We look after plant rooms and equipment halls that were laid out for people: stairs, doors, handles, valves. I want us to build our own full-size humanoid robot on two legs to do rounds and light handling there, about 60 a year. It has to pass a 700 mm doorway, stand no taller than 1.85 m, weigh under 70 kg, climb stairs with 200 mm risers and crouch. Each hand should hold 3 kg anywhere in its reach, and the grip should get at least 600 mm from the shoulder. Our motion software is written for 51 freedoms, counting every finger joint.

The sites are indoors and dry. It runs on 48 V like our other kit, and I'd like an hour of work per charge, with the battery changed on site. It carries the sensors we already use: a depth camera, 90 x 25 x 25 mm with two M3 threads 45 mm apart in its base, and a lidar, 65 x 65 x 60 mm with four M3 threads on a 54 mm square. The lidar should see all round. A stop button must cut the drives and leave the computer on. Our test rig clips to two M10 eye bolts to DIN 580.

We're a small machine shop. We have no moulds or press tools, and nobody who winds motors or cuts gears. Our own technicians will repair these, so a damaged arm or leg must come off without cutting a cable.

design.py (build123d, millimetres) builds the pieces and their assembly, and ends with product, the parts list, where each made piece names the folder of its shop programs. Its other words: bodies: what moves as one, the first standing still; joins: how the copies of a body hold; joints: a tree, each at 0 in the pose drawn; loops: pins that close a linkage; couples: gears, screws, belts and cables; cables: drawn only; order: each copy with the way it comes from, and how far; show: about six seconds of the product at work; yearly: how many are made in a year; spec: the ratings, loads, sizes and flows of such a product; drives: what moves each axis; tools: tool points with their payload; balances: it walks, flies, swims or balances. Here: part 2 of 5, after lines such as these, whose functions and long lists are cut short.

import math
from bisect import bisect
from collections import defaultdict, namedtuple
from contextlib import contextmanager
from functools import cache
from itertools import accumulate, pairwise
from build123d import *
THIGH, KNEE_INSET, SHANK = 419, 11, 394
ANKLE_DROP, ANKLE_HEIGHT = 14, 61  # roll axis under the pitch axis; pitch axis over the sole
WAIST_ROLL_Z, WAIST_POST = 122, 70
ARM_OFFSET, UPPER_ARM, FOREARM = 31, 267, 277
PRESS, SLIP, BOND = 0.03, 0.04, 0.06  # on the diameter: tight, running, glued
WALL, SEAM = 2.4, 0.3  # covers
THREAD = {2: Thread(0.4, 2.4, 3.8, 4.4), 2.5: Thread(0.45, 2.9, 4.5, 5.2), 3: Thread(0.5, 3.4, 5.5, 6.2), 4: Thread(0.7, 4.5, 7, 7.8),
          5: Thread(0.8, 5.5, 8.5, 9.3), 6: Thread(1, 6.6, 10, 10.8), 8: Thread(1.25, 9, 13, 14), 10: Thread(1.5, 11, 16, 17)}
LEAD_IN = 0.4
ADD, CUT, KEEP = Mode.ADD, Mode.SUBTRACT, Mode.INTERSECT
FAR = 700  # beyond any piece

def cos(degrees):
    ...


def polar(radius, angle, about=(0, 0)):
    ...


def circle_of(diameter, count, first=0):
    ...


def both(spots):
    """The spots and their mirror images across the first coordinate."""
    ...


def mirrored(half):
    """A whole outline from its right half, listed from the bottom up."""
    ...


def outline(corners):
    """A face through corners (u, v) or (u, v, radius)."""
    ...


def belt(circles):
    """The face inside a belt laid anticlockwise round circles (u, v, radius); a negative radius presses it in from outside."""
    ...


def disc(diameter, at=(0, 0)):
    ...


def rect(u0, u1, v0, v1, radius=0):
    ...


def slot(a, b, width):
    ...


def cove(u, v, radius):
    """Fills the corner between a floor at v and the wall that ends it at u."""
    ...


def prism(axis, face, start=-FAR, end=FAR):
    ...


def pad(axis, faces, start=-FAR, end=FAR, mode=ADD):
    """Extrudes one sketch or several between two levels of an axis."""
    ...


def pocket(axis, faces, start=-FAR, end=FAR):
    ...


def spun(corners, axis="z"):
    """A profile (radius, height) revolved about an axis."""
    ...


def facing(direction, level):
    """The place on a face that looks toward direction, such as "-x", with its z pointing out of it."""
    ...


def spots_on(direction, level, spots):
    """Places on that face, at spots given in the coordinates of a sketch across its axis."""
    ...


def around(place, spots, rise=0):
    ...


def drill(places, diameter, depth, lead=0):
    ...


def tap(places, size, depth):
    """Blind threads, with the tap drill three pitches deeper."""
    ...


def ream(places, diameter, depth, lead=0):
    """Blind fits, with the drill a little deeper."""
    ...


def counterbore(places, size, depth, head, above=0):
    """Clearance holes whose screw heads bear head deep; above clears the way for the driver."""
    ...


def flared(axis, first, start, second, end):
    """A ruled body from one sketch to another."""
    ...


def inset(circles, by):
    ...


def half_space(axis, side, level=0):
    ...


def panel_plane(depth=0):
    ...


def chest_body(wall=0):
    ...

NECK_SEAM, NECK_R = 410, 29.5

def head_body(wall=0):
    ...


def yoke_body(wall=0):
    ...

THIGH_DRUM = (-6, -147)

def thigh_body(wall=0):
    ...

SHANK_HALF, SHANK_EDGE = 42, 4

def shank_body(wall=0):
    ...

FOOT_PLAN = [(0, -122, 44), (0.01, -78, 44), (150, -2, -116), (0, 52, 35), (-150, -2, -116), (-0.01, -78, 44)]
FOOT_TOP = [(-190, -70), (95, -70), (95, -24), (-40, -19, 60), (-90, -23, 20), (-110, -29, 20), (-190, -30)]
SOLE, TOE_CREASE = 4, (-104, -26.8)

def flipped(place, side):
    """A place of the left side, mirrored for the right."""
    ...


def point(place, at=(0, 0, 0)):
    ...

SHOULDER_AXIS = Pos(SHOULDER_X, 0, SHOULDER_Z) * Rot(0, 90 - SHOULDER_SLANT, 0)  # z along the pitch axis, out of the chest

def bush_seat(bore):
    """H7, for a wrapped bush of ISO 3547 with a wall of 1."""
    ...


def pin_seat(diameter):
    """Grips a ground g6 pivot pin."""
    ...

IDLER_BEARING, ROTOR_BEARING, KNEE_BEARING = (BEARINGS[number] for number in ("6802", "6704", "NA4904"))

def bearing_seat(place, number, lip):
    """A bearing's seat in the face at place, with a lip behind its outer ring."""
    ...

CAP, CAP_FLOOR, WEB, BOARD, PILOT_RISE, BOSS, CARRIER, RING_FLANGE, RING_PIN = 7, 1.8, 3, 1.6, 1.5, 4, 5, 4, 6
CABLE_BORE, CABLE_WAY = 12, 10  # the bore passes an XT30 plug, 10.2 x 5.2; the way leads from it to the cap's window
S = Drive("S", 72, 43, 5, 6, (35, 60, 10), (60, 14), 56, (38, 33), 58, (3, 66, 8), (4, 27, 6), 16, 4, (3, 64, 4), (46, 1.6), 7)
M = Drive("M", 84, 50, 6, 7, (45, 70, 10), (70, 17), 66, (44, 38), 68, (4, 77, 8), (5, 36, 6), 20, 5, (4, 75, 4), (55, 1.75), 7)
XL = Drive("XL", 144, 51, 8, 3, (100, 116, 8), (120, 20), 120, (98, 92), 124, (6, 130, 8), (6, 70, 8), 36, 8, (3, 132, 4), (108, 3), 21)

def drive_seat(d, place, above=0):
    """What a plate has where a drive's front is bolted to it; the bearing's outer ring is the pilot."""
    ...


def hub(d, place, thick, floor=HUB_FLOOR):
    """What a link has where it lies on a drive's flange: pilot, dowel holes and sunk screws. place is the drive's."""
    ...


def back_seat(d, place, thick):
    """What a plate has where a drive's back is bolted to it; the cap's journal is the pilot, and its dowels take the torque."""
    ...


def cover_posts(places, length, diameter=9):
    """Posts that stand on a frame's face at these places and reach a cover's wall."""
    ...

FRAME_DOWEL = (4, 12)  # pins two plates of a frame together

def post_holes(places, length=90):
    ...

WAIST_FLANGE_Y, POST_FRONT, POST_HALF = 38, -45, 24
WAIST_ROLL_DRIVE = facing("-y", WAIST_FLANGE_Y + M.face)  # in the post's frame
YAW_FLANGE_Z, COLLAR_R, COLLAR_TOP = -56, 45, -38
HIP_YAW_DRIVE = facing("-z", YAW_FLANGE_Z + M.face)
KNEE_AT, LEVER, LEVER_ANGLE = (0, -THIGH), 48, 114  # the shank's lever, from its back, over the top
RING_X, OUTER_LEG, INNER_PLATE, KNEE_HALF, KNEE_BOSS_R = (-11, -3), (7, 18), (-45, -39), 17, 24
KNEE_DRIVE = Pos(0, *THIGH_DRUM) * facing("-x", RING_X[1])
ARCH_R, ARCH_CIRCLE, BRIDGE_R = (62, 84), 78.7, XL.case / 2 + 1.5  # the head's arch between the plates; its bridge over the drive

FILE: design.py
ARCH_BOLTS, ARCH_DOWELS = ([polar(ARCH_CIRCLE, angle, THIGH_DRUM) for angle in angles] for angles in ((44, 60, 120, 136), (52, 128)))
ARCH_DOWEL, HEAD_FLOOR, HEAD_HUB_R, HEAD_GROOVE = 6, 8, 25, 7
SPACERS, SPACER_D, THIGH_BACK = [(14, -262), (10, -318)], 12, 26
HORN_Y, HORN_R, HORN_TOP = -59, 10.5, -41
# The rod is straight, and both its eyes lie in one plane. Levels of the crank and its cheek are in the drive's frame.
KNEE_PIN, CRANK, CRANK_FLOOR, CHEEK, ROD_THICK, ROD_HALF, ROD_EYE_R, ROD_FLOAT = 14, 6, 2.5, 8, 10, 6, 12, 0.3
CRANK_FACE, CRANK_STUB, LEVER_PIN = XL.face + CRANK, KNEE_PIN - 2, 28
CHEEK_POST, STUB_LENGTH = (0, -27), 5  # the post stands across the axis from the pin, where the rod never reaches
CHEEK_Z = CRANK_FACE + ROD_THICK + 2 * ROD_FLOAT
ROD_X, JOURNAL_X = RING_X[1] - CRANK_FACE - ROD_FLOAT - ROD_THICK / 2, RING_X[1] - CHEEK_Z - CHEEK - 0.4
KNEE_ROD, KNEE_LIP, KNEE_COLLAR = math.dist(THIGH_DRUM, KNEE_AT), 2, 24.5
THIGH_SEAM = -KNEE_INSET
OUTER_SHELL_SPOTS = spots_on("+y", THIGH_BACK, [(sum(OUTER_LEG) / 2, z) for z in (-248, -290)])
INNER_SHELL_SPOTS = spots_on("+y", THIGH_BACK, [(sum(INNER_PLATE) / 2, z) for z in (-150, -290)])


def arch_ears():
    return [(*spot, 5.3) for spot in ARCH_BOLTS]


def knee_boss(side):
    """The boss of a thigh plate, with the seat of its needle bearing."""
    face = -KNEE_INSET + side * (KNEE_HALF + 1)
    pad("x", disc(2 * KNEE_BOSS_R, KNEE_AT), face, face + side * (KNEE_BEARING.width + KNEE_LIP))
    bearing_seat(Pos(0, *KNEE_AT) * facing("-x" if side > 0 else "+x", face), "NA4904", KNEE_LIP)


@cache
def make_thigh_outer_plate():
    (y, z), ears = THIGH_DRUM, arch_ears()
    with BuildPart() as plate:
        ring = belt([*ears[:2], (*polar(XL.case / 2 + 3.6, 66, THIGH_DRUM), -3), (y, z, XL.case / 2 + 0.5), (*polar(XL.case / 2 + 3.6, 114, THIGH_DRUM), -3), *ears[2:],
                     (y, z, XL.case / 2), (-30, -236, 6), (THIGH_BACK - 8, -236, 6), (y + 0.01, z, XL.case / 2)])
        leg = belt([(THIGH_BACK - 6, -228, 6), (-30, -228, 6), (*KNEE_AT, KNEE_BOSS_R), (THIGH_BACK - 6, -310, 6)])
        pad("x", ring, *RING_X)
        pad("x", ring & leg, RING_X[1], OUTER_LEG[0])
        pad("x", leg, *OUTER_LEG)
        pocket("x", [slot((-12, -256), (-10, -290), 20), slot((-8, -326), (-3, -372), 16)])
        drive_seat(XL, KNEE_DRIVE)
        pocket("x", [disc(THREAD[5].clear, spot) for spot in ARCH_BOLTS] + [disc(ARCH_DOWEL + 0.01, spot) for spot in ARCH_DOWELS])
        pocket("x", [disc(5, spot) for spot in SPACERS])
        knee_boss(1)
        tap(OUTER_SHELL_SPOTS, 3, 8)
    return plate.part


@cache
def make_thigh_inner_plate():
    with BuildPart() as plate:
        pad("x", belt([*arch_ears(), (*KNEE_AT, KNEE_BOSS_R), (THIGH_BACK - 6, -310, 6), (THIGH_BACK + 20, -140, -20)]), *INNER_PLATE)
        pad("x", disc(2 * ROD_EYE_R, THIGH_DRUM), INNER_PLATE[1], JOURNAL_X)
        pocket("x", [slot((-28, -108), (12, -108), 26), slot((-15, -186), (-15, -204), 30), slot((-16, -246), (-12, -290), 22), slot((-10, -330), (-4, -372), 16)])
        counterbore(spots_on("-x", INNER_PLATE[0], ARCH_BOLTS + SPACERS), 5, 6, 3)
        pocket("x", [disc(ARCH_DOWEL + 0.01, spot) for spot in ARCH_DOWELS])
        drill(spots_on("+x", JOURNAL_X, [THIGH_DRUM]), bush_seat(KNEE_PIN), ROD_THICK, LEAD_IN)
        pocket("x", disc(KNEE_PIN + 0.5, THIGH_DRUM))
        knee_boss(-1)
        tap(INNER_SHELL_SPOTS, 3, 7)
    return plate.part


@cache
def make_thigh_head():
    """Joins the thigh's plates to the yaw flange by a solid bridge over the knee drive; its horn stands before the collar."""
    top, under, r = YAW_FLANGE_Z, YAW_FLANGE_Z - 12, HEAD_HUB_R
    with BuildPart() as head:
        pad("x", disc(2 * ARCH_R[1], THIGH_DRUM) & outline([THIGH_DRUM, *(polar(200, angle, THIGH_DRUM) for angle in (39, 141))]), INNER_PLATE[1], RING_X[0])
        add(half_space("z", -1, under), mode=KEEP)
        pad("x", outline([(0, under), (r + 1, under), (r + 8, under - 6), (0, under - 6)]), INNER_PLATE[1], RING_X[0])
        pad("z", [disc(2 * r), rect(RING_X[0], 0, -r, r)], under - 14, top)
        pad("z", slot((0, -20), (0, HORN_Y), -2 * RING_X[0]), under, top - 4)
        pad("z", Rot(0, 0, 180) * cove(-RING_X[0], r, 4.5), under - 14, under)
        pad("z", disc(2 * HORN_R, (0, HORN_Y)), top - 4, HORN_TOP)
        pocket("x", disc(2 * ARCH_R[0], THIGH_DRUM))
        pocket("x", disc(2 * BRIDGE_R, THIGH_DRUM), RING_X[0], FAR)
        pocket("z", rect(0, FAR, -HEAD_GROOVE / 2, HEAD_GROOVE / 2), -FAR, under + 1)
        hub(M, HIP_YAW_DRIVE, 36, HEAD_FLOOR)
        pocket("z", [slot(spot, (RING_X[0], spot[1]), THREAD[M.out[0]].sink) for spot in M.out_spots if spot[0] < RING_X[0]], -FAR, under - 4)  # these counterbores open to the arch's face
        pocket("x", [disc(5, spot) for spot in ARCH_BOLTS] + [disc(ARCH_DOWEL - 0.02, spot) for spot in ARCH_DOWELS])
    return head.part


@cache
def make_thigh_spacer():
    with BuildPart() as spacer:
        pad("z", disc(SPACER_D), 0, OUTER_LEG[0] - INNER_PLATE[1])
        pocket("z", disc(THREAD[5].clear))
    return spacer.part


@cache
def make_knee_crank():
    """Drawn in the drive's frame, with its pin on +y. It turns inside the bore of the thigh's plate."""
    with BuildPart() as crank:
        pad("z", belt([(0, 0, 42), (0, LEVER - 6, 13.3)]), XL.face, CRANK_FACE)
        pad("z", disc(KNEE_PIN - 0.02, (0, LEVER)), CRANK_FACE, CHEEK_Z)
        pad("z", disc(CRANK_STUB + 0.01, (0, LEVER)), CHEEK_Z, CHEEK_Z + STUB_LENGTH)
        tap([Pos(0, LEVER, CHEEK_Z + STUB_LENGTH)], 6, 10)
        drill([Pos(*CHEEK_POST, CRANK_FACE)], CRANK_STUB + 0.01, CRANK, LEAD_IN)
        hub(XL, Location(), CRANK, CRANK_FLOOR)
    return crank.part


@cache
def make_crank_cheek():
    """The crank's second web; it runs in the thigh's inner plate. The stub of its post enters the crank first and puts the journal on the axis; a screw then draws it onto the pin."""
    with BuildPart() as cheek:
        pad("z", slot((0, LEVER), CHEEK_POST, 22), 0, CHEEK)
        pad("z", disc(KNEE_PIN, CHEEK_POST), CRANK_FACE - CHEEK_Z, 0)
        pad("z", disc(CRANK_STUB - 0.01, CHEEK_POST), XL.face + 0.2 - CHEEK_Z, CRANK_FACE - CHEEK_Z)
        pad("z", disc(KNEE_PIN - 0.02), CHEEK, CHEEK + ROD_THICK)
        drill(spots_on("-z", 0, [(0, LEVER)]), CRANK_STUB - 0.01, STUB_LENGTH + 0.3, LEAD_IN)
        pocket("z", disc(THREAD[6].clear, (0, LEVER)))
    return cheek.part


@cache
def make_knee_rod():
    """Hangs along -z from its upper eye."""
    with BuildPart() as rod:
        eyes = [(0, 0, ROD_EYE_R), (-ROD_HALF - 30, -34, -30), (-ROD_HALF - 30, 34 - KNEE_ROD, -30), (0, -KNEE_ROD, ROD_EYE_R), (ROD_HALF + 30, 34 - KNEE_ROD, -30), (ROD_HALF + 30, -34, -30)]
        pad("x", belt(eyes), -ROD_THICK / 2, ROD_THICK / 2)
        drill(spots_on("+x", ROD_THICK / 2, [(0, 0), (0, -KNEE_ROD)]), bush_seat(KNEE_PIN), ROD_THICK, LEAD_IN)
    return rod.part


AXLE_HALF = KNEE_HALF + 1 + KNEE_BEARING.width


@cache
def make_knee_axle():
    """Pressed into the shank as far as its collar."""
    r, collar, c = KNEE_BEARING.bore / 2 + 0.005, KNEE_COLLAR / 2, 0.6
    with BuildPart() as axle:
        add(spun([(6, -AXLE_HALF), (r - c, -AXLE_HALF), (r, c - AXLE_HALF), (r, KNEE_HALF), (collar, KNEE_HALF), (collar, KNEE_HALF + 1), (r, KNEE_HALF + 1),
                  (r, AXLE_HALF - c), (r - c, AXLE_HALF), (6, AXLE_HALF)]))
    return axle.part


KNEE_SLOT_TOP, KNEE_STEP, KNEE_STEP_DEPTH = -360, -432, 4


@cache
def thigh_shell():
    with BuildPart() as shell:
        add(thigh_body())
        recess = lambda wall: prism("y", rect(-KNEE_INSET - 36 - wall, -KNEE_INSET + 36 + wall, -FAR, KNEE_STEP + wall, 6), -FAR, wall - 6) - thigh_body(KNEE_STEP_DEPTH + wall)
        add(thigh_body(WALL) - recess(WALL) - cover_posts(OUTER_SHELL_SPOTS + INNER_SHELL_SPOTS, 70, 8), mode=CUT)
        pocket("z", belt([(0, 0, 29), (0, HORN_Y, HORN_R + 1.5)]), -84, 0)
        pocket("y", rect(-KNEE_INSET - KNEE_HALF - 1.5, -KNEE_INSET + KNEE_HALF + 1.5, -FAR, KNEE_SLOT_TOP, 2))
        add(recess(0), mode=CUT)
        back = [(8, -470), (23, -400), (27, -350, 20), (70, -285), (120, -285), (120, -470)]  # lets the calf in
        pocket("x", outline(back), -KNEE_INSET - SHANK_HALF - 0.8, -KNEE_INSET + SHANK_HALF + 0.8)
        post_holes(OUTER_SHELL_SPOTS + INNER_SHELL_SPOTS)
    return shell.part


@cache
def make_thigh_shell(side):
    with BuildPart() as shell:
        add(thigh_shell())
        add(half_space("x", side, THIGH_SEAM + side * SEAM / 2), mode=KEEP)
    return shell.part


# ---------------------------------------------------------------- shank, ankle and foot
UPPER_ANKLE, LOWER_ANKLE, CUP_FLOOR, ANKLE_CRANK = (-20.5, -104), (3.5, -177), 13, 30
ANKLE_DRIVES = [Pos(0, *UPPER_ANKLE) * facing("+x", CUP_FLOOR) * Rot(0, 0, -135), Pos(0, *LOWER_ANKLE) * facing("-x", -CUP_FLOOR) * Rot(0, 0, -135)]
SHANK_CABLE_WAY = (21, -132)
SHANK_FRAME_HALF, STRUT_HALF, CROSS_HALF, ANKLE_PIN, ROLL_PIN, CROSS_LENGTH = CUP_FLOOR + S.plate, 10, 7, 10, 8, 17
BAR_Y, BAR_HALF, BAR_R, BALL_HALF, BALL_R, BALL_BORE, ROD_END, ROD_D = -33, 21, 7, 6.5, 7.5, 8, 24, 8
CRANK_ARM, ROD_THREAD, BALL_SCREW, PITCH_PIN_LENGTH, ROLL_PIN_LENGTH = 4, (6, 14), (5, 9), 32, 50
PANEL_EARS, PANEL_POST = [(-38, -226), (22, -232)], (-43, -141)
SHANK_BACK = -S.back - CUP_FLOOR
OUTER_SHANK_SPOTS = spots_on("+x", SHANK_BACK, [polar(S.rear[1] / 2, angle, LOWER_ANKLE) for angle in (90, 270)])
INNER_SHANK_SPOTS = spots_on("-x", -SHANK_BACK, [polar(S.rear[1] / 2, angle, UPPER_ANKLE) for angle in (0, 90, 180)])
EAR_SPOTS = spots_on("-x", -STRUT_HALF, PANEL_EARS) + spots_on("-x", -SHANK_FRAME_HALF, [PANEL_POST])
LEVER_AT, ROD_WAY = polar(LEVER, LEVER_ANGLE), [(-31.6, 39.5), (-28, 31.5), (-17, 8.5), (6, -10)]  # floors and ends of the stepped slot


@cache
def make_shank_frame():
    cup, ankle = S.case / 2 + 2.8, (0, -SHANK)
    with BuildPart() as frame:
        pad("x", belt([(0, 0, 22), (*LEVER_AT, 17), (-69, -8, -40), (*UPPER_ANKLE, cup), (62, -50, -48)]), -KNEE_HALF, KNEE_HALF)
        pad("x", disc(KNEE_COLLAR), -KNEE_HALF - 1, 0)
        pad("x", belt([(*UPPER_ANKLE, cup), (*LOWER_ANKLE, cup)]), -SHANK_FRAME_HALF, SHANK_FRAME_HALF)
        pad("x", belt([(*LOWER_ANKLE, cup), (*PANEL_EARS[0], 6), (-72, -290, -62), (0, 1 - SHANK, 11)]), -STRUT_HALF, STRUT_HALF)
        pad("x", belt([(0, 30 - SHANK, 13), (*ankle, 15)]), -SHANK_FRAME_HALF, SHANK_FRAME_HALF)
        pocket("x", [slot((10, -228), (6, -304), 16), disc(CABLE_BORE + 0.4, SHANK_CABLE_WAY)])
        for place in ANKLE_DRIVES:
            drill([place * facing("-z", -CUP_FLOOR - SHANK_FRAME_HALF)], S.case + 0.6, CUP_FLOOR + SHANK_FRAME_HALF, LEAD_IN)
            drive_seat(S, place)
        middle = ROD_X + KNEE_INSET
        for floor, end in ROD_WAY:
            pocket("y", slot((middle, end), (middle, FAR), ROD_THICK + 3), floor, FAR)
        pocket("y", rect(-CROSS_HALF - 0.2, CROSS_HALF + 0.2, -FAR, 13.5 - SHANK, 3))
        drill([facing("+x", KNEE_HALF)], KNEE_BEARING.bore - 0.02, 2 * KNEE_HALF + 1, LEAD_IN)
        ream(spots_on("-x", -KNEE_HALF, [LEVER_AT]), pin_seat(KNEE_PIN), LEVER_PIN, LEAD_IN)
        ream(spots_on("+x", SHANK_FRAME_HALF, [ankle]), pin_seat(ANKLE_PIN), PITCH_PIN_LENGTH, LEAD_IN)
        pocket("x", [disc(KNEE_PIN - 4, LEVER_AT), disc(ANKLE_PIN - 4, ankle)])  # to drive the pins out
        pocket("x", [disc(3, spot) for spot in PANEL_EARS])
        tap(EAR_SPOTS[-1:], 3, 8)
    return frame.part


@cache
def make_ankle_crank():
    """Drawn in the drive's frame, with its pin on +y. The pin bears the rod end's ball; the screw in its end only keeps the ball on."""
    face = S.face + CRANK_ARM
    with BuildPart() as crank:
        pad("z", belt([(0, 0, 19.5), (0, ANKLE_CRANK, 8)]), S.face, face)
        pad("z", disc(BALL_BORE - 0.02, (0, ANKLE_CRANK)), face, face + 2 * BALL_HALF)
        hub(S, Location(), CRANK_ARM, CRANK_FLOOR)
        tap([Pos(0, ANKLE_CRANK, face + 2 * BALL_HALF)], *BALL_SCREW)
    return crank.part


@cache
def make_ankle_bar():
    """Pressed through the ankle block, with the lower rod ends' balls on either side of it."""
    length = 2 * (BAR_HALF + 2 * BALL_HALF)
    with BuildPart() as bar:
        pad("z", disc(BALL_BORE), 0, length)
        tap([facing("+z", length), facing("-z", 0)], *BALL_SCREW)
    return bar.part


@cache
def make_rod_end():
    """The eye lies across x; the shank points to -z."""
    r = ROD_THREAD[0] / 2
    with BuildPart() as end:
        pad("x", disc(20), -2.5, 2.5)
        add(spun([(0, -8), (2.4, -8), (r, -12), (r, -ROD_END - 10), (0, -ROD_END - 10)]))
        Sphere(BALL_R + 0.03, rotation=(0, 90, 0), mode=CUT)
    return end.part


@cache
def make_rod_end_ball():
    with BuildPart() as ball:
        Sphere(BALL_R)
        pad("z", disc(BALL_BORE + 2), -BALL_HALF, BALL_HALF)
        pocket("z", disc(BALL_BORE + 0.02))
    return ball.part


@cache
def make_thin_nut():
    with BuildPart() as nut:
        pad("z", outline(circle_of(10 / cos(30), 6)), 0, 3.2)
        pocket("z", disc(ROD_THREAD[0]))
    return nut.part


def ankle_rod_ends(k):
    """Upper and lower ball of rod k, upright, in the shank's frame; the crank then stands level."""
    side, (y, z) = (1, UPPER_ANKLE) if k == 0 else (-1, LOWER_ANKLE)
    return Vector(side * (CUP_FLOOR + S.face + CRANK_ARM + BALL_HALF), y - ANKLE_CRANK, z), Vector(side * (BAR_HALF + BALL_HALF), BAR_Y, -SHANK - ANKLE_DROP)


def ankle_rod_span(k):
    upper, lower = ankle_rod_ends(k)
    return round((upper - lower).length) - 1


@cache
def make_ankle_rod(k):
    length = ankle_rod_span(k) - 2 * ROD_END
    with BuildPart() as rod:
        pad("z", disc(ROD_D), 0, length)
        tap([facing("+z", length), facing("-z", 0)], *ROD_THREAD)
    return rod.part

@cache
def make_ankle_cross():
    with BuildPart() as cross:
        pad("x", belt([(0, 0, 10), (-CROSS_LENGTH + 3, -ANKLE_DROP + 4, 3), (-CROSS_LENGTH + 3, -ANKLE_DROP - 5, 3), (CROSS_LENGTH - 3, -ANKLE_DROP - 5, 3), (CROSS_LENGTH - 3, -ANKLE_DROP + 4, 3)]), -CROSS_HALF, CROSS_HALF)
        drill([facing("+x", CROSS_HALF)], bush_seat(ANKLE_PIN), 2 * CROSS_HALF, LEAD_IN)
        drill(spots_on("+y", CROSS_LENGTH, [(0, -ANKLE_DROP)]) + spots_on("-y", -CROSS_LENGTH, [(0, -ANKLE_DROP)]), bush_seat(ROLL_PIN), CROSS_LENGTH, LEAD_IN)
    return cross.part


# The foot's pieces are drawn about the roll axis.
FOOT_FLOOR = ANKLE_DROP - ANKLE_HEIGHT
PLATE_BOTTOM, PLATE_TOP, BLOCK_TOP, BLOCK_HALF, BLOCK_Y, LUG = FOOT_FLOOR + SOLE, FOOT_FLOOR + SOLE + 8, -17, 21, (-38, 28), 7
BLOCK_BOLTS, FOOT_COVER_SCREWS = both([(13, -28), (13, 18)]), [(0, 64), *both([(22, -58)])]


@cache
def make_ankle_block():
    gap = CROSS_LENGTH + 0.2
    with BuildPart() as block:
        pad("z", rect(-BLOCK_HALF, BLOCK_HALF, *BLOCK_Y, 4), PLATE_TOP, BLOCK_TOP)
        pad("y", belt([(0, 0, 9), (-15, BLOCK_TOP, 0), (15, BLOCK_TOP, 0)]), gap, BLOCK_Y[1])
        pad("x", outline([(-gap, BLOCK_TOP), (-gap, BAR_R, 2), (BAR_Y - BAR_R, BAR_R, BAR_R - 0.1), (BAR_Y - BAR_R, -BAR_R, BAR_R - 0.1), (BAR_Y, -BAR_R), (BAR_Y, BLOCK_TOP)]), -BAR_HALF, BAR_HALF)
        ream([facing("+y", BLOCK_Y[1])], pin_seat(ROLL_PIN), BLOCK_Y[1] + gap + LUG, LEAD_IN)
        drill(spots_on("+x", BAR_HALF, [(BAR_Y, 0)]), BALL_BORE - 0.03, 2 * BAR_HALF, LEAD_IN)
        tap(spots_on("-z", PLATE_TOP, BLOCK_BOLTS), 5, 11)
    return block.part


@cache
def make_foot_plate():
    with BuildPart() as plate:
        pad("z", belt(inset(FOOT_PLAN, WALL + 0.3)), PLATE_BOTTOM, PLATE_TOP)
        pocket("z", [rect(side * 4, side * 30, -142, -72, 8) for side in (1, -1)], PLATE_BOTTOM + 3, PLATE_TOP)
        counterbore(spots_on("-z", PLATE_BOTTOM, BLOCK_BOLTS), 5, 8, 5)
        counterbore(spots_on("-z", PLATE_BOTTOM, FOOT_COVER_SCREWS), 3, 8, 5)
    return plate.part


@cache
def make_sole():
    with BuildPart() as sole:
        pad("z", belt(inset(FOOT_PLAN, 0.5)), FOOT_FLOOR, PLATE_BOTTOM)
    return sole.part


def pilots(places, depth=9):
    drill(places, 2.3, depth)  # for 2.9 thread-forming screws


@cache
def make_foot_cover():
    top = lambda wall: prism("x", outline([(y, z - wall, *r) for y, z, *r in FOOT_TOP]))
    with BuildPart() as cover:
        pad("z", belt(FOOT_PLAN), PLATE_BOTTOM + 0.2, 0)
        add(top(1.5), mode=KEEP)
        add(prism("z", belt(inset(FOOT_PLAN, 3)), PLATE_TOP, 0) & top(0))
        pocket("x", disc(2.4, TOE_CREASE))
        seats = spots_on("+z", PLATE_TOP, FOOT_COVER_SCREWS)
        add((prism("z", belt(inset(FOOT_PLAN, WALL)), FOOT_FLOOR, 0) & top(3.5)) - cover_posts(seats, 20, 8), mode=CUT)
        pocket("z", rect(-BLOCK_HALF - 0.4, BLOCK_HALF + 0.4, BLOCK_Y[0] - 0.4, BLOCK_Y[1] + 0.4, 4))
        pilots(spots_on("-z", PLATE_TOP, FOOT_COVER_SCREWS), 8)
    return cover.part


SHANK_WALL, SHANK_SEAM = 2, [(-33, -FAR), (-33, -78), (-KNEE_HALF, -78), (-KNEE_HALF, 0)]


@cache
def shank_shell():
    with BuildPart() as shell:
        add(shank_body())
        add(shank_body(SHANK_WALL) - cover_posts(OUTER_SHANK_SPOTS + INNER_SHANK_SPOTS, 20, 8), mode=CUT)
        pocket("z", rect(-KNEE_HALF - 1, KNEE_HALF + 1, -46, 60, 2), -78, 0)
        pocket("x", outline([(-80, -302), (-24, -302, 14), (-2, -400, 8), (12, -400, 8), (60, -396), (60, -440), (-80, -440)]))
        pocket("y", rect(SHANK_SEAM[0][0] - 0.6, 26, -440, -340, 8), 0, FAR)  # the heel's way
        post_holes(OUTER_SHANK_SPOTS + INNER_SHANK_SPOTS)
    return shell.part


@cache
def make_shank_shell(side):
    with BuildPart() as shell:
        add(shank_shell())
        pad("y", outline([*((x + side * SEAM / 2, z - side * SEAM / 2) for x, z in SHANK_SEAM), (side * FAR, 0), (side * FAR, -FAR)]), mode=KEEP)
        if side < 0:
            add([post & shank_body(SHANK_WALL / 2) for post in cover_posts(EAR_SPOTS, 50, 8)])
            post_holes(EAR_SPOTS)
    return shell.part


# ---------------------------------------------------------------- forks
# A fork straddles a drive's barrel on the x axis; its base, toward +z, lies on the flange of the drive before it.
# Levels of the barrel's flange, the base and its top; half widths of base and cheek; width of the cable way; places of the idler cheek's screws and dowels.
Fork = namedtuple("Fork", "drive flange cheek base top half neck hub way screws pins")
WAIST_FORK = Fork(M, 32, 8, 47, 65, 30, 26, 52, 15, 20, 12.5)
ARM_FORK = Fork(S, 28, 6, 42, 50, 26, 17.5, 0, 7, 7.5, 13.5)
SHOULDER_FORK = ARM_FORK._replace(top=72, hub=72)


def barrel(fork):
    return facing("+x", fork.flange - fork.drive.face)


def fork_hub(fork):
    return facing("-z", fork.top + M.face)


def idler_x(fork):
    return fork.flange - fork.drive.face + fork.drive.back - 1


def idler_spots(fork, y):
    return both([(y, fork.base + 4)])


def fork_cheek(fork, top):
    return belt([(0, 0, fork.drive.out[1] / 2 + 8), (fork.neck, top, 0), (-fork.neck, top, 0)])


ARM_COVER_SPOTS = both([(18, 0)])  # on both cheeks, under the elbow caps


def cowl_spots(side):
    return spots_on("+y" if side > 0 else "-y", side * ARM_FORK.half, both([(10, ARM_FORK.base + 4)]))


YOKE_COVER_SPOTS = spots_on("+y", WAIST_FORK.half, both([(14, WAIST_FORK.base + 4)]))


@cache
def make_fork(fork):
    outer, idler, top = fork.flange + fork.cheek, idler_x(fork), fork.base + 8
    with BuildPart() as part:
        shoulder = [(fork.flange, fork.neck), (fork.flange, fork.half)] if fork.hub > 2 * outer else [(24, fork.half)]
        plan = [(outer, fork.neck), *shoulder, (-24, fork.half), (idler, fork.neck)]
        pad("z", outline([*plan, *((x, -y) for x, y in reversed(plan))]), fork.base, top)
        pad("x", fork_cheek(fork, fork.base), fork.flange, outer)
        if fork.hub:
            pad("z", disc(fork.hub), top, fork.top)
        hub(M, fork_hub(fork), fork.top - fork.base)
        pocket("z", rect(-FAR, 0, -fork.way / 2, fork.way / 2), fork.base, fork.base + fork.drive.mount[0] + 1.5)
        hub(fork.drive, barrel(fork), fork.cheek, fork.cheek - fork.drive.out[0])
        tap(spots_on("-x", idler, idler_spots(fork, fork.screws)), fork.drive.mount[0], 2 * fork.drive.mount[0])
        ream(spots_on("-x", idler, idler_spots(fork, fork.pins)), FRAME_DOWEL[0] - 0.02, FRAME_DOWEL[1] / 2)
        if fork.hub:
            tap(YOKE_COVER_SPOTS if fork is WAIST_FORK else cowl_spots(1) + cowl_spots(-1), 3, 5)
        else:
            pocket("x", [disc(3, spot) for spot in ARM_COVER_SPOTS], fork.flange, outer)
    return part.part


@cache
def make_idler_cheek(fork):
    inner, size = idler_x(fork), fork.drive.mount[0]
    with BuildPart() as cheek:
        pad("x", fork_cheek(fork, fork.base + 5 + size), inner - fork.cheek, inner)
        bearing_seat(facing("+x", inner), "6802", fork.cheek - 5)
        pocket("x", rect(-fork.way / 2, fork.way / 2, fork.base - 17.5, fork.base + 5.5, 3))
        counterbore(spots_on("-x", inner - fork.cheek, idler_spots(fork, fork.screws)), size, fork.cheek, size)
        pocket("x", [disc(FRAME_DOWEL[0] + 0.01, spot) for spot in idler_spots(fork, fork.pins)])
        if fork is ARM_FORK:
            pocket("x", [disc(3, spot) for spot in ARM_COVER_SPOTS])
    return cheek.part


# ---------------------------------------------------------------- waist
WAIST_PITCH_DRIVE = Pos(0, 0, WAIST_POST) * barrel(WAIST_FORK)
POST_R, POST_FOOT = 45, 27


@cache
def make_waist_post():
    floor = WAIST_FORK.flange - M.face
    with BuildPart() as post:
        pad("x", belt([(0, WAIST_POST, POST_R), (POST_FRONT, -POST_FOOT, 0), (WAIST_FLANGE_Y, -POST_FOOT, 0), (WAIST_FLANGE_Y + 10, 42, -10)]), -POST_HALF, POST_HALF)
        pad("y", outline(mirrored([(12, -POST_FOOT), (POST_HALF, -14), (POST_HALF, FAR)])), mode=KEEP)
        pad("x", disc(2 * POST_R, (0, WAIST_POST)), POST_HALF, floor + M.plate)
        drill([Pos(0, 0, WAIST_POST) * facing("-x", -POST_HALF)], M.case + 0.6, floor + POST_HALF, LEAD_IN)
        drive_seat(M, WAIST_PITCH_DRIVE)
        pocket("x", rect(POST_FRONT + 11, WAIST_FLANGE_Y - 10, -FAR, 12, 6.5))
        pocket("x", rect(-8, 8, 0, WAIST_POST), -FAR, -10)
        hub(M, WAIST_ROLL_DRIVE, 10)
        drill(around(facing("-y", POST_FRONT), M.out_spots), THREAD[5].sink, WAIST_FLANGE_Y - 10 - POST_FRONT)
        drill([facing("-y", POST_FRONT)], 12, 11, LEAD_IN)
    return post.part


YOKE_WINDOW, YOKE_SEAM_SCREWS = (33.5, 25), both([(49, 50)])


@cache
def yoke_shell():
    half, top = YOKE_WINDOW
    with BuildPart() as shell:
        add(yoke_body())
        pillars = [prism("y", disc(9, spot)) for spot in YOKE_SEAM_SCREWS]
        add(yoke_body(WALL) - cover_posts(YOKE_COVER_SPOTS, 40, 8) - pillars, mode=CUT)
        pocket("y", rect(-half, half, -60, top, 6))
        add(prism("y", rect(-half - 3, half + 3, -60, top + 6, 10), -FAR, -20) - yoke_body(WALL / 2), mode=CUT)
        pocket("x", disc(2 * POST_R + 2), -half, half)
        post_holes(YOKE_COVER_SPOTS)
    return shell.part


@cache
def make_yoke_shell(side):
    with BuildPart() as shell:
        add(yoke_shell())
        add(half_space("y", side), mode=KEEP)
        if side > 0:
            post_holes(spots_on("+y", 0, YOKE_SEAM_SCREWS))
        else:
            pilots(spots_on("+y", 0, YOKE_SEAM_SCREWS))
    return shell.part


# ---------------------------------------------------------------- chest; its inside
WAIST_YAW_DRIVE = fork_hub(WAIST_FORK)
WAIST_YAW_HOUSING = WAIST_YAW_DRIVE * Rot(0, 0, -90)
SHOULDER_DRIVE = SHOULDER_AXIS * Pos(0, 0, -SHOULDER_FORK.top - M.face)
CHEST_HALF, CHEST_PLATE, DECK = M.case / 2 + 0.5, 4, 8
SHELF_Z, SHELF_HALF, TOP_Z, TOP_HALF = WAIST_FORK.top + M.face - M.back, 84, 338, 60
SHELF_BOLTS, TOP_BOLTS, SHOULDER_BOLTS, SHELF_DOWELS, TOP_DOWELS, SHOULDER_DOWELS = (12, 72), 48, 15, 42, 55, 25
RAIL_X, RAIL, RAIL_BOLTS = 52, (12, 8), 26
BATTERY_HALF, BATTERY_Y, BATTERY_Z, BATTERY_EAR = 70, (-36, 92), (SHELF_Z + DECK + RAIL[1], 258), (79, 215)
COMPUTER_Z, COMPUTER, COMPUTER_HOLES = 222, (110, 110, 34), (43, 43)
FAN_AT, FAN, FAN_HOLES = (88, 208), (40, 10), 32
FAN_SCREWS = both([(FAN_AT[0] + k * FAN_HOLES / 2, FAN_AT[1] - k * FAN_HOLES / 2) for k in (1, -1)])
BATTERY_VOLTS, DOCK_Z, DOCK, DOCK_HOLES, DOCK_FLANGE = 48, 241, (44, 14, 18), 40, 4  # the dock's nose: width, height, reach
POWER_Z, POWER_BOARD, POWER_HOLES, STANDOFF = 298, (130, 70), (60, 30), 6
PLUGS = {"battery": (0, 28), "leg": (57, -15), "arm": (57, 10), "computer": (-36, -29), "brake": (35.5, 17), "stop": (44, 29), "cut-out": (36, 29)}  # on the power board
RESISTOR_HOLES, LEAD_HOLE = [(19.85, 10.7), (-19.85, -10.7)], (68, 320)  # of a 50 W aluminium-housed resistor
RESISTOR_TOP, CUT_OUT = 16, (20, 7.5, 3.6)
FRONT_SHELL_SPOTS, BACK_SHELL_SPOTS = both([(63, 160), (63, 250)]), both([(84, 160), (84, 268)])
EYE_AT, EYE_D, NECK_BOLTS = (30, 58), 45, circle_of(52, 4, 45)


def shoulder_point(along, across):
    """(x, z) in the chest, from the back of the left shoulder's drive."""
    at = point(SHOULDER_DRIVE, (across, 0, M.back + along))
    return at.X, at.Z


def chest_fixings(shelf, top, shoulder):
    return both([*((x, SHELF_Z + DECK / 2) for x in shelf), (top, TOP_Z + DECK / 2), *(shoulder_point(-DECK / 2, k * shoulder) for k in (1, -1))])


CHEST_BOLTS, CHEST_DOWELS = chest_fixings(SHELF_BOLTS, TOP_BOLTS, SHOULDER_BOLTS), chest_fixings([SHELF_DOWELS], TOP_DOWELS, SHOULDER_DOWELS)


def rectangle_of(half, at=(0, 0)):
    return [(at[0] + i * half[0], at[1] + j * half[1]) for i, j in ((1, 1), (-1, 1), (-1, -1), (1, -1))]


def chest_plate(side, top):
    pad("y", outline(mirrored([(SHELF_HALF + 8, SHELF_Z - 2, 6), (120, 192, 12), (*shoulder_point(2, 32), 8), (*shoulder_point(2, -32), 6), (TOP_HALF + 8, top, 8)])), side * CHEST_HALF, side * (CHEST_HALF + CHEST_PLATE))
    pocket("y", [disc(THREAD[4].clear, spot) for spot in CHEST_BOLTS] + [disc(FRAME_DOWEL[0] + 0.01, spot) for spot in CHEST_DOWELS])


@cache
def make_chest_front_plate():
    with BuildPart() as plate:
        chest_plate(-1, TOP_Z + DECK + 2)
        pocket("y", [disc(THREAD[3].clear, spot) for spot in FRONT_SHELL_SPOTS + rectangle_of(COMPUTER_HOLES, (0, COMPUTER_Z))])
        pocket("y", [rect(-34, 34, 150, 256, 10), rect(-70, 70, 280, 324, 12)])
        pocket("y", [disc(FAN[0] - 4, fan) for fan in both([FAN_AT])] + [disc(3, spot) for spot in FAN_SCREWS + both([(DOCK_HOLES, DOCK_Z)])])
    return plate.part


@cache
def make_chest_back_plate():
    with BuildPart() as plate:
        chest_plate(1, TOP_Z + DECK + 2)
        pocket("y", rect(-EYE_AT[0] - 5.5, EYE_AT[0] + 5.5, TOP_Z - 0.2, FAR))
        pocket("y", [rect(-BATTERY_HALF - 1, BATTERY_HALF + 1, BATTERY_Z[0] - 2, BATTERY_Z[1] + 1, 5), disc(CABLE_BORE + 0.4, LEAD_HOLE), *(rect(x - 8, x + 8, 182, 232, 7) for x in (-96, 96))])
        pocket("y", [disc(3, spot) for spot in BACK_SHELL_SPOTS + rectangle_of(POWER_HOLES, (0, POWER_Z)) + [(x, POWER_Z - y) for x, y in RESISTOR_HOLES]])
        pocket("y", [disc(4, spot) for spot in both([BATTERY_EAR])])
    return plate.part


def on_both_edges(spots, level=CHEST_HALF):
    return spots_on("+y", level, spots) + spots_on("-y", -level, spots)


def edge_fixings(screws, dowels, z):
    """Where the chest's front and back plate are screwed and pinned to a plate between them."""
    tap(on_both_edges(both([(x, z) for x in screws])), 4, 9)
    ream(on_both_edges(both([(dowels, z)])), FRAME_DOWEL[0] - 0.02, FRAME_DOWEL[1] - CHEST_PLATE)


@cache
def make_chest_shelf():
    with BuildPart() as shelf:
        pad("z", rect(-SHELF_HALF, SHELF_HALF, -CHEST_HALF, CHEST_HALF, 2), SHELF_Z, SHELF_Z + DECK)
        back_seat(M, WAIST_YAW_HOUSING, DECK)
        pocket("z", [rect(x - 8, x + 8, -22, 22, 7) for x in (-70, 70)])
        pocket("z", [disc(4, spot) for spot in rectangle_of((RAIL_X, RAIL_BOLTS))])
        edge_fixings(SHELF_BOLTS, SHELF_DOWELS, SHELF_Z + DECK / 2)
    return shelf.part


@cache
def make_battery_rail():
    with BuildPart() as rail:
        pad("z", rect(-RAIL[0] / 2, RAIL[0] / 2, 2 - CHEST_HALF, CHEST_HALF - 2, 4), 0, RAIL[1])
        counterbore(spots_on("+z", RAIL[1], [(0, -RAIL_BOLTS), (0, RAIL_BOLTS)]), 4, RAIL[1], 5)
        pocket("x", rect(-6.5, 6.5, -FAR, RAIL[1] - 2))  # a leg's harness passes under it
    return rail.part


@cache
def make_shoulder_plate():
    """Drawn in the shoulder drive's frame."""
    with BuildPart() as plate:
        pad("z", rect(-34, 34, -CHEST_HALF, CHEST_HALF, 3), M.back - DECK, M.back)
        back_seat(M, Location(), DECK)
        edge_fixings([SHOULDER_BOLTS], SHOULDER_DOWELS, M.back - DECK / 2)
    return plate.part


@cache
def make_chest_top():
    x, y = EYE_AT
    with BuildPart() as top:
        pad("z", outline(mirrored([(TOP_HALF, -CHEST_HALF, 2), (TOP_HALF, CHEST_HALF, 2), (x + 4, CHEST_HALF), (x + 4, y - 7, 2), (x + 13, y - 7, 4), (x + 13, y + 13, 12)])), TOP_Z, TOP_Z + DECK)
        drill([facing("+z", TOP_Z + DECK)], 24, DECK, LEAD_IN)
        pocket("z", [disc(4, spot) for spot in NECK_BOLTS])
        pocket("z", [disc(10, spot) for spot in both([EYE_AT])])
        edge_fixings([TOP_BOLTS], TOP_DOWELS, TOP_Z + DECK / 2)
    return top.part


@cache
def make_hoist_eye():
    """DIN 580 M10."""
    with BuildPart() as eye:
        add(spun([(0, -17), (5, -17), (5, 0), (12.5, 0), (12.5, 4), (6, 9), (0, 9)]))
        with Locations(Pos(0, 0, EYE_D / 2) * Rot(90, 0, 0)):
            Torus(EYE_D / 2 - 5, 5, rotation=(0, 0, 90))
    return eye.part


@cache
def make_battery():
    """It plugs itself into the dock as it slides in. Its back has the grip, the robot's power button and the charging socket."""
    ear_y, (wide, high, reach) = CHEST_HALF + CHEST_PLATE, DOCK
    with BuildPart() as battery:
        pad("y", rect(-BATTERY_HALF, BATTERY_HALF, *BATTERY_Z, 6), *BATTERY_Y)
        pad("y", slot(*both([BATTERY_EAR]), 14), ear_y, ear_y + 4)
        pocket("y", [disc(THREAD[4].clear, spot) for spot in both([BATTERY_EAR])])
        pocket("y", [rect(-40, 40, 222, 244, 8), rect(-40, -20, 170, 181, 2)], BATTERY_Y[1] - 14, FAR)
        pad("y", disc(19, (30, 176)), BATTERY_Y[1], BATTERY_Y[1] + 2)
        pocket("y", rect(-wide / 2 - 0.3, wide / 2 + 0.3, DOCK_Z - high / 2 - 0.3, DOCK_Z + high / 2 + 0.3, 3), -FAR, reach + 0.5 - CHEST_HALF)
    return battery.part


@cache
def make_battery_dock():
    wide, high, reach = DOCK
    with BuildPart() as dock:
        pad("z", slot(*both([(DOCK_HOLES, 0)]), high + 2), 0, DOCK_FLANGE)
        pad("z", rect(-wide / 2, wide / 2, -high / 2, high / 2, 3), DOCK_FLANGE, reach)
        chamfer(dock.faces().sort_by(Axis.Z)[-1].edges(), 2)
        pocket("z", [disc(THREAD[3].clear, spot) for spot in both([(DOCK_HOLES, 0)])])
    return dock.part


@cache
def make_brake_resistor():
    with BuildPart() as resistor:
        pad("x", rect(-7, 7, 0, RESISTOR_TOP, 2), -25, 25)
        pad("z", [rect(x - 5, x + 5, min(0, y * 1.35), max(0, y * 1.35)) for x, y in RESISTOR_HOLES], 0, 2)
        pad("x", disc(3, (0, 8)), -35, 35)
        pocket("z", [disc(3.2, spot) for spot in RESISTOR_HOLES])
    return resistor.part


@cache
def make_cut_out():
    long, wide, thick = CUT_OUT
    with BuildPart() as switch:
        pad("x", rect(-wide / 2, wide / 2, 0, thick, 1), -long / 2, long / 2)
    return switch.part


@cache
def make_computer():
    wide, high, deep = COMPUTER
    with BuildPart() as computer:
        pad("z", rect(-wide / 2, wide / 2, -high / 2, high / 2, 5), 0, deep)
        pocket("z", [rect(-FAR, FAR, y - 2, y + 2) for y in range(-42, 43, 7)], deep - 12, deep)
        drill(around(facing("-z", 0), rectangle_of(COMPUTER_HOLES)), 3, 8)
    return computer.part


@cache
def make_fan():
    size, deep = FAN
    with BuildPart() as fan:
        pad("z", rect(-size / 2, size / 2, -size / 2, size / 2, 3), 0, deep)
        pocket("z", disc(size - 2))
        pad("z", disc(18), 0, deep - 1)
        pad("z", [Rot(0, 0, 360 * k / 7) * outline([(7, -3), (19.5, -1), (18.5, 6), (7, 2)]) for k in range(7)], 3, 5)
        pocket("z", [disc(3.4, spot) for spot in rectangle_of((FAN_HOLES / 2,) * 2)])
    return fan.part


@cache
def make_power_board():
    wide, high = POWER_BOARD
    with BuildPart() as board:
        pad("z", rect(-wide / 2, wide / 2, -high / 2, high / 2, 3), 0, BOARD)
        pocket("z", [disc(3.2, spot) for spot in rectangle_of(POWER_HOLES)])
    return board.part


STOP_PLACE = Pos(84, 0, 305) * facing("+y", 76)


@cache
def make_stop_button():
    with BuildPart() as button:
        add(spun([(0, -26), (7.9, -26), (7.9, 0), (10, 0), (10, 4), (6, 4), (6, 10), (12, 10), (12, 17, 4), (0, 18)]))
    return button.part


@cache
def make_stop_nut():
    with BuildPart() as nut:
        pad("z", outline(circle_of(22, 6)), 0, 3)
        pocket("z", disc(15.8))
    return nut.part


STRIP_Z = 302
CHEST_STRIP = mirrored([(57, STRIP_Z - 3, 5), (60, STRIP_Z - 13), (64, STRIP_Z - 13), (63, STRIP_Z + 3, 8)])
CHEST_VENTS = [(-72 + 5 * column, z) for column in range(7) for z in range(158 + 8 * (column % 2), 272 - 8 * (column > 4), 16)]
GRIP, GRIP_BACK, COLLAR_PAD = (70, 96, 122), -58, (62, -72, -43)


def chest_strip(grow=0):
    return outline([(u + math.copysign(grow, u) * (1 if abs(u) > 62 else -1), v + grow * (1 if v > STRIP_Z else -1), *r) for u, v, *r in CHEST_STRIP])


@cache
def chest_shell():
    front = spots_on("-y", -CHEST_HALF - CHEST_PLATE, FRONT_SHELL_SPOTS)
    back = spots_on("+y", CHEST_HALF + CHEST_PLATE, BACK_SHELL_SPOTS)
    with BuildPart() as shell:
        add(chest_body())
        stop_seat = STOP_PLACE * prism("z", disc(38), -2.5, 30)
        add(chest_body(WALL) - cover_posts(front + back, 60) - [stop_seat], mode=CUT)
        add(STOP_PLACE * prism("z", disc(33), 0, 40), mode=CUT)
        drill([STOP_PLACE], 16.2, 3)
        add([flipped(SHOULDER_AXIS, side) * prism("z", disc(88), -112, 0) for side in (1, -1)], mode=CUT)
        pocket("z", disc(2 * NECK_HOLE_R), 350, FAR)
        pilots([place * Rot(180, 0, 0) for place in front])
        post_holes(back)
    return shell.part


NECK_HOLE_R, NECK_FOOT = 34, 372


@cache
def make_chest_front_shell():
    half, low, high = GRIP
    mouth = lambda wall, back: flared("y", rect(-half - 8 - wall, half + 8 + wall, low - wall, high + 4 + wall, 13 + wall), -100,
                                      rect(11 - half - wall, half - 11 + wall, low - wall, high - 5 + wall, 6 + wall), back)
    with BuildPart() as shell:
        add(chest_shell())
        add(half_space("y", -1, -SEAM / 2), mode=KEEP)
        add(mouth(WALL, GRIP_BACK) & chest_body(WALL / 2) & half_space("z", 1, low + 1.5))
        add(mouth(0, GRIP_BACK + 0.5), mode=CUT)
        pocket("y", rect(15 - half, half - 15, low + 0.5, low + 8, 2), GRIP_BACK - 2, -30)
        add(prism("z", rect(-COLLAR_PAD[0], *COLLAR_PAD, 14), 340, FAR) - chest_body(WALL / 2), mode=CUT)
        for side in (1, -1):
            pocket("x", [slot((y, z), (y, z + 10), 2.2) for y, z in CHEST_VENTS], side * 95, side * FAR)
        add(panel_plane() * prism("y", chest_strip(0.15), -1, 3), mode=CUT)
        add(panel_plane() * prism("y", rect(-50.2, 50.2, STRIP_Z - 2.7, STRIP_Z + 2.7), 0, 4.6), mode=CUT)
        add(panel_plane() * prism("y", disc(3, (47, STRIP_Z)), 0, 25), mode=CUT)
    return shell.part


@cache
def make_chest_back_shell():
    with BuildPart() as shell:
        add(chest_shell())
        add(half_space("y", 1, SEAM / 2), mode=KEEP)
        pocket("y", [rect(-BATTERY_HALF - 1, BATTERY_HALF + 1, BATTERY_Z[0] - 1, BATTERY_Z[1] + 1, 7), slot(*both([BATTERY_EAR]), 16)], 30, FAR)
        pocket("z", [disc(EYE_D + 2, spot) for spot in both([EYE_AT])], 340, FAR)  # the eyes turn in these as they are screwed in
    return shell.part


@cache
def make_chest_light_guide():
    with BuildPart() as guide:
        pad("y", chest_strip(), 0, 3)
    return guide.part


@cache
def make_light_strip(length):
    with BuildPart() as strip:
        pad("z", rect(-length / 2, length / 2, -2.5, 2.5), 0, 1.5)
    return strip.part


# ---------------------------------------------------------------- neck and head
NECK_TOP, NECK_TUBE_R, JAW_FLOOR, CEILING, PILLAR_SEAM, CROWN_SEAM, FACE_SEAM = 440, 18, 452, (543, 546), 506, 590, -36
HEAD_BOLTS = circle_of(27, 3, 90)
FACE_WINDOW = [(50, JAW_FLOOR - 2, 42), (57, CEILING[0] - 3, 18)]
SIDE_WINDOW = [(-28, JAW_FLOOR + 3, 8), (42, JAW_FLOOR + 3, 16), (53, CEILING[0] - 1, 8), (-19, CEILING[0] - 1, 8)]
MASK, MASK_Y, MASK_RISE = [(50, 439, 44), (80, 545, 90), (62, 596, 26)], -44, 1.5  # the raised frame of the face
BACK_WINDOW = [(42, JAW_FLOOR + 3, 24), (53, CEILING[0] - 3, 14)]
LIDAR_Y, LIDAR_HOLES, CAMERA_Y, CAMERA_HOLES, CAMERA_Z = 5, (27, 27), -59, 22.5, 557
CROWN_SCREWS, FACE_SCREWS = both([(46, 30)]), both([(50, -28)])
PILLAR_WAY, PILLAR_FOOT, PILLAR_HEAD = polar(1, 44), (61, JAW_FLOOR - 5), (81, 530)
PLUG_HOLE, PLUG_HOLE_R = 16.5, 64  # passes the moulded plugs of camera and lidar, through the jaw's floor and the brow's ceiling
CHIN = Pos(0, 0, 440) * facing("-y", FACE_SEAM)


@cache
def make_neck_post():
    base = TOP_Z + DECK
    with BuildPart() as post:
        add(spun([(9, base - 3), (11.6, base - 3), (11.98, base - 2.6), (11.98, base), (32, base), (32, base + 5), (NECK_TUBE_R, base + 5), (NECK_TUBE_R, NECK_TOP - 0.5), (NECK_TUBE_R - 0.5, NECK_TOP), (9, NECK_TOP)]))
        drill(spots_on("+z", base + 5, NECK_BOLTS), THREAD[4].clear, 5)
        tap(spots_on("+z", NECK_TOP, HEAD_BOLTS), 4, 10)
    return post.part


@cache
def make_neck_sleeve():
    r, tube, top = NECK_R, NECK_TUBE_R + 0.2, NECK_SEAM - SEAM
    with BuildPart() as sleeve:
        add(spun([(tube, top), (r, top), (r + 1, 386, 30), (r + 12, NECK_FOOT + 1.5), (r + 12, NECK_FOOT + 0.3), (NECK_HOLE_R - 0.3, NECK_FOOT + 0.3), (NECK_HOLE_R - 0.3, 367.5), (NECK_HOLE_R + 3, 367.5),
                  (NECK_HOLE_R + 3, 365), (r + 1, 365), (r - WALL, 390), (r - WALL, top - 3), (tube, top - 3)]))
    return sleeve.part


@cache
def head_frame():
    with BuildPart() as frame:
        add(head_body())
        add(prism("y", outline(mirrored(MASK)), -FAR, MASK_Y) & head_body(-MASK_RISE))
        add(spun([(0, NECK_SEAM), (NECK_R, NECK_SEAM), (NECK_R + 0.5, 432, 12), (NECK_R + 14, 441), (0, 441)]))
        pocket("y", outline(mirrored(FACE_WINDOW)), -FAR, FACE_SEAM + 4)
        bevel = [(u + 5, v + (4 if v > 500 else -5), r + 4) for u, v, r in FACE_WINDOW]
        add(flared("y", outline(mirrored([(u - 1, v + (-1 if v > 500 else 1), r - 1) for u, v, r in FACE_WINDOW])), -56, outline(mirrored(bevel)), -73), mode=CUT)
        pocket("x", outline(SIDE_WINDOW))
        pocket("y", outline(mirrored(BACK_WINDOW)), 0, FAR)
        add(flared("z", rect(-45, 45, -48, 46, 18), JAW_FLOOR, rect(-62, 62, -52, 59, 22), CEILING[0]), mode=CUT)
        add(head_body(WALL) & half_space("z", 1, CEILING[1]), mode=CUT)
    return frame.part


def head_cable_ways():
    """Grooves on the inner side of the back pillars and of the jaw's floor"""
    across = Plane((0, 0, 0), x_dir=(*PILLAR_WAY, 0), z_dir=(PILLAR_WAY[1], -PILLAR_WAY[0], 0))
    groove = across.location * prism("z", outline([(0, 436), (9, 436), (14, JAW_FLOOR - 5, 4), (*PILLAR_FOOT, 10), PILLAR_HEAD, (PILLAR_HEAD[0], CEILING[1] + 1), (PILLAR_HEAD[0] - 12, CEILING[1] + 1), (PILLAR_HEAD[0] - 12, 520), (0, 520)]), -2.2, 2.2)
    for way_up in (groove, groove.mirror(Plane.YZ)):
        add(way_up, mode=CUT)


@cache
def make_head_jaw():
    with BuildPart() as jaw:
        add(head_frame())
        pad("x", rect(FACE_SEAM, FAR, 0, PILLAR_SEAM), mode=KEEP)
        pocket("z", disc(2 * NECK_TUBE_R + 0.4), NECK_SEAM, NECK_TOP)
        counterbore(spots_on("+z", JAW_FLOOR, HEAD_BOLTS), 4, JAW_FLOOR - NECK_TOP, 6)
        pilots([CHIN])
        head_cable_ways()
        pocket("z", disc(PLUG_HOLE), NECK_TOP - 1, JAW_FLOOR + 1)
    return jaw.part


@cache
def make_head_brow():
    with BuildPart() as brow:
        add(head_frame())
        pad("x", rect(FACE_SEAM, FAR, PILLAR_SEAM, CROWN_SEAM), mode=KEEP)
        for side in (1, -1):
            pocket("x", [slot((y, 559), (y - 1, 571), 1.6) for y in range(-22, 48, 4)], side * 55, side * FAR)
        pocket("z", disc(51, (0, LIDAR_Y)), 530, 550)
        pocket("z", [disc(PLUG_HOLE, spot) for spot in both([(PLUG_HOLE_R * PILLAR_WAY[0], PLUG_HOLE_R * PILLAR_WAY[1])])], CEILING[0] - 1, CEILING[1] + 1)
        head_cable_ways()
        pocket("z", [disc(THREAD[3].clear, spot) for spot in rectangle_of(LIDAR_HOLES, (0, LIDAR_Y)) + CROWN_SCREWS + FACE_SCREWS], CEILING[0] - 1, 550)
    return brow.part


@cache
def make_head_crown():
    with BuildPart() as crown:
        add(head_frame())
        pad("x", rect(FACE_SEAM + SEAM, FAR, CROWN_SEAM + SEAM, FAR), mode=KEEP)
        add([prism("z", disc(8, spot), CEILING[1], 620) & head_body(WALL / 2) for spot in CROWN_SCREWS])
        pilots(spots_on("-z", CEILING[1], CROWN_SCREWS))
    return crown.part


LENS, LENS_X, LENS_Z = 7, (-32, -3, 18, 32), 12.5
CAMERA_WINDOW, BROW_STRIP, BROW_STRIP_Y = (40, 21), (43, 586, 6), -61


def brow_strip(grow=0):
    half, z, wide = BROW_STRIP
    r = wide / 2 + grow
    return outline(mirrored([(half - 12, z - r, 20), (half, z - r - 5, 1), (half + 1 + grow, z - 4, 1), (half - 6, z + r, 14)]))


def camera_window(grow=0):
    half, high = CAMERA_WINDOW
    return slot((-half, CAMERA_Z), (half, CAMERA_Z), high + 2 * grow)


@cache
def make_face_plate():
    with BuildPart() as face:
        add(head_frame())
        add(half_space("y", -1, FACE_SEAM), mode=KEEP)
        add(prism("y", rect(-54, 54, CEILING[1] - 1, 610, 5), -80, CAMERA_Y) & head_body(WALL / 2))
        pad("y", rect(-33, 33, BROW_STRIP[1] - 5, BROW_STRIP[1] + 5, 2), CAMERA_Y - 1, CAMERA_Y + 1)
        for x, y in FACE_SCREWS:
            pad("z", slot((x, y), (x, FACE_SEAM - 8), 8), CEILING[1], CEILING[1] + 10)
        pocket("y", camera_window(0.15), -FAR, CAMERA_Y - 1)
        pocket("y", camera_window(-2), -FAR, CAMERA_Y + 1)
        pocket("y", brow_strip(0.15), -FAR, BROW_STRIP_Y)
        pocket("y", rect(-30.2, 30.2, BROW_STRIP[1] - 2.7, BROW_STRIP[1] + 2.7), -FAR, BROW_STRIP_Y + 1.6)
        pocket("y", disc(3, (27, BROW_STRIP[1])), -FAR, CAMERA_Y + 1)
        pocket("z", [disc(THREAD[3].clear, spot) for spot in both([(CAMERA_HOLES, CAMERA_Y + 12.5)])], 535, 550)
        pilots(spots_on("-z", CEILING[1], FACE_SCREWS), 8)
        post_holes([CHIN])
    return face.part


@cache
def make_brow_light_guide():
    with BuildPart() as guide:
        pad("y", brow_strip(), -FAR, BROW_STRIP_Y)
        add(head_body(-MASK_RISE), mode=KEEP)
    return guide.part

@cache
def make_camera_window():
    with BuildPart() as window:
        pad("y", camera_window(), CAMERA_Y - 3, CAMERA_Y - 1)
        pocket("y", [disc(LENS + 1, (x, CEILING[1] + LENS_Z)) for x in LENS_X])
    return window.part


@cache
def make_camera():
    with BuildPart() as camera:
        pad("y", rect(-45, 45, 0, 25, 10), 0, 25)
        drill(spots_on("-y", 0, [(x, LENS_Z) for x in LENS_X]), LENS, 1)
        drill(spots_on("-z", 0, both([(CAMERA_HOLES, 12.5)])), 3, 7)
    return camera.part


@cache
def make_lidar():
    """Upside down: the dome hangs under z = 0."""
    with BuildPart() as lidar:
        pad("z", rect(-32.5, 32.5, -32.5, 32.5, 5), 0, 30)
        add(spun([(0, 0), (0, -30), (24, -30, 20), (25, 0)]))
        drill(spots_on("-z", 0, rectangle_of(LIDAR_HOLES)), 3, 7)
    return lidar.part


# ---------------------------------------------------------------- arms
# One bracket serves shoulder and elbow: it holds a barrel on the x axis and lies on a twist drive's flange, offset to +y.
FOOT_Z, FOOT_END, SADDLE_R, GUSSET_X = (-46, -36), ARM_OFFSET + 27, 40.5, 7
TWIST_DRIVE = Pos(0, 0, FOOT_Z[0] - S.face)
TWIST_BACK = FOOT_Z[0] - S.face + S.back
LINK_COVER_SPOTS = spots_on("+y", FOOT_END, both([(9, sum(FOOT_Z) / 2)]))
BARREL_R = S.case / 2 + 1.5


def bracket_side(grow=0):
    return belt([(0, 0, BARREL_R + grow), (15, FOOT_Z[0] + 1, 1 + grow), (52, FOOT_Z[0] + 1, 1 + grow)])


@cache
def make_arm_bracket():
    """A gusset, hollowed to the barrel, carries the ring's bending into the foot."""
    ring, twist = ARM_FORK.flange - S.face, Pos(0, ARM_OFFSET, 0) * TWIST_DRIVE
    foot = outline([(10, 6), (10, 17.5, 3), (ring, 17.5), (ring, FOOT_END), (-21, FOOT_END), (-24, 52), (-24, 14), (-10, 6)])
    with BuildPart() as bracket:
        pad("x", bracket_side(), ring, ring + S.plate)
        pad("z", foot, *FOOT_Z)
        pad("x", bracket_side() & rect(17.5, FAR, FOOT_Z[1], -16), GUSSET_X, ring)
        pad("x", bracket_side() & rect(17.5, FAR, FOOT_Z[1], -4), ring - 5, ring)
        pad("z", foot & rect(GUSSET_X, FAR, 0, 18), FOOT_Z[1], -30)
        pad("x", outline([polar(S.case / 2, 192), polar(SADDLE_R, 196), (*polar(SADDLE_R / cos(32), 230), 40), (6, -41.7, 4), (6, FOOT_Z[0]), (12, FOOT_Z[0]), (12, -20)]), -10, 10)
        pocket("x", disc(S.case + 1), -FAR, ring)
        drive_seat(S, barrel(ARM_FORK))
        hub(S, twist, FOOT_Z[1] - FOOT_Z[0])
        ream(around(twist * facing("-z", S.face), [spot for spot in S.dowel_spots if spot[0] > GUSSET_X]), S.dowel + 0.02, FOOT_Z[1] - FOOT_Z[0])
        drill(around(Pos(0, ARM_OFFSET, 0), [spot for spot in S.out_spots if spot[0] > GUSSET_X]), THREAD[4].sink, -FOOT_Z[1])
        tap(LINK_COVER_SPOTS, 3, 7)
    return bracket.part


ARM_TUBE_END, ARM_FLANGE = ARM_FORK.top - UPPER_ARM, 6
ELBOW_HUB = Pos(0, 0, -UPPER_ARM) * fork_hub(ARM_FORK)


@cache
def make_upper_arm_tube():
    """Joins the twist drive's back to the elbow's fork"""
    top, end, r, pilot, c = TWIST_BACK, ARM_TUBE_END, 25, (M.pilot - SLIP) / 2, LEAD_IN
    with BuildPart() as tube:
        add(spun([(7, end - 2), (pilot - c, end - 2), (pilot, end - 2 + c), (pilot, end), (r - c, end), (r, end + c), (r, top - ARM_FLANGE), (S.case / 2, top - ARM_FLANGE), (S.case / 2, top - c),
                  (S.case / 2 - c, top), (r - 3, top), (r - 3, end + 16), (7, end + 16)]))
        drill(around(Pos(0, 0, top), S.link_spots), THREAD[3].clear, ARM_FLANGE)
        drill(around(Pos(0, 0, top), S.rear_pin_spots), S.rear[0] + 0.02, ARM_FLANGE)
        pocket("z", [disc(5, spot) for spot in M.out_spots], end, end + 16)
        drill(around(facing("-z", end), M.dowel_spots), M.dowel - 0.02, 16)
    return tube.part
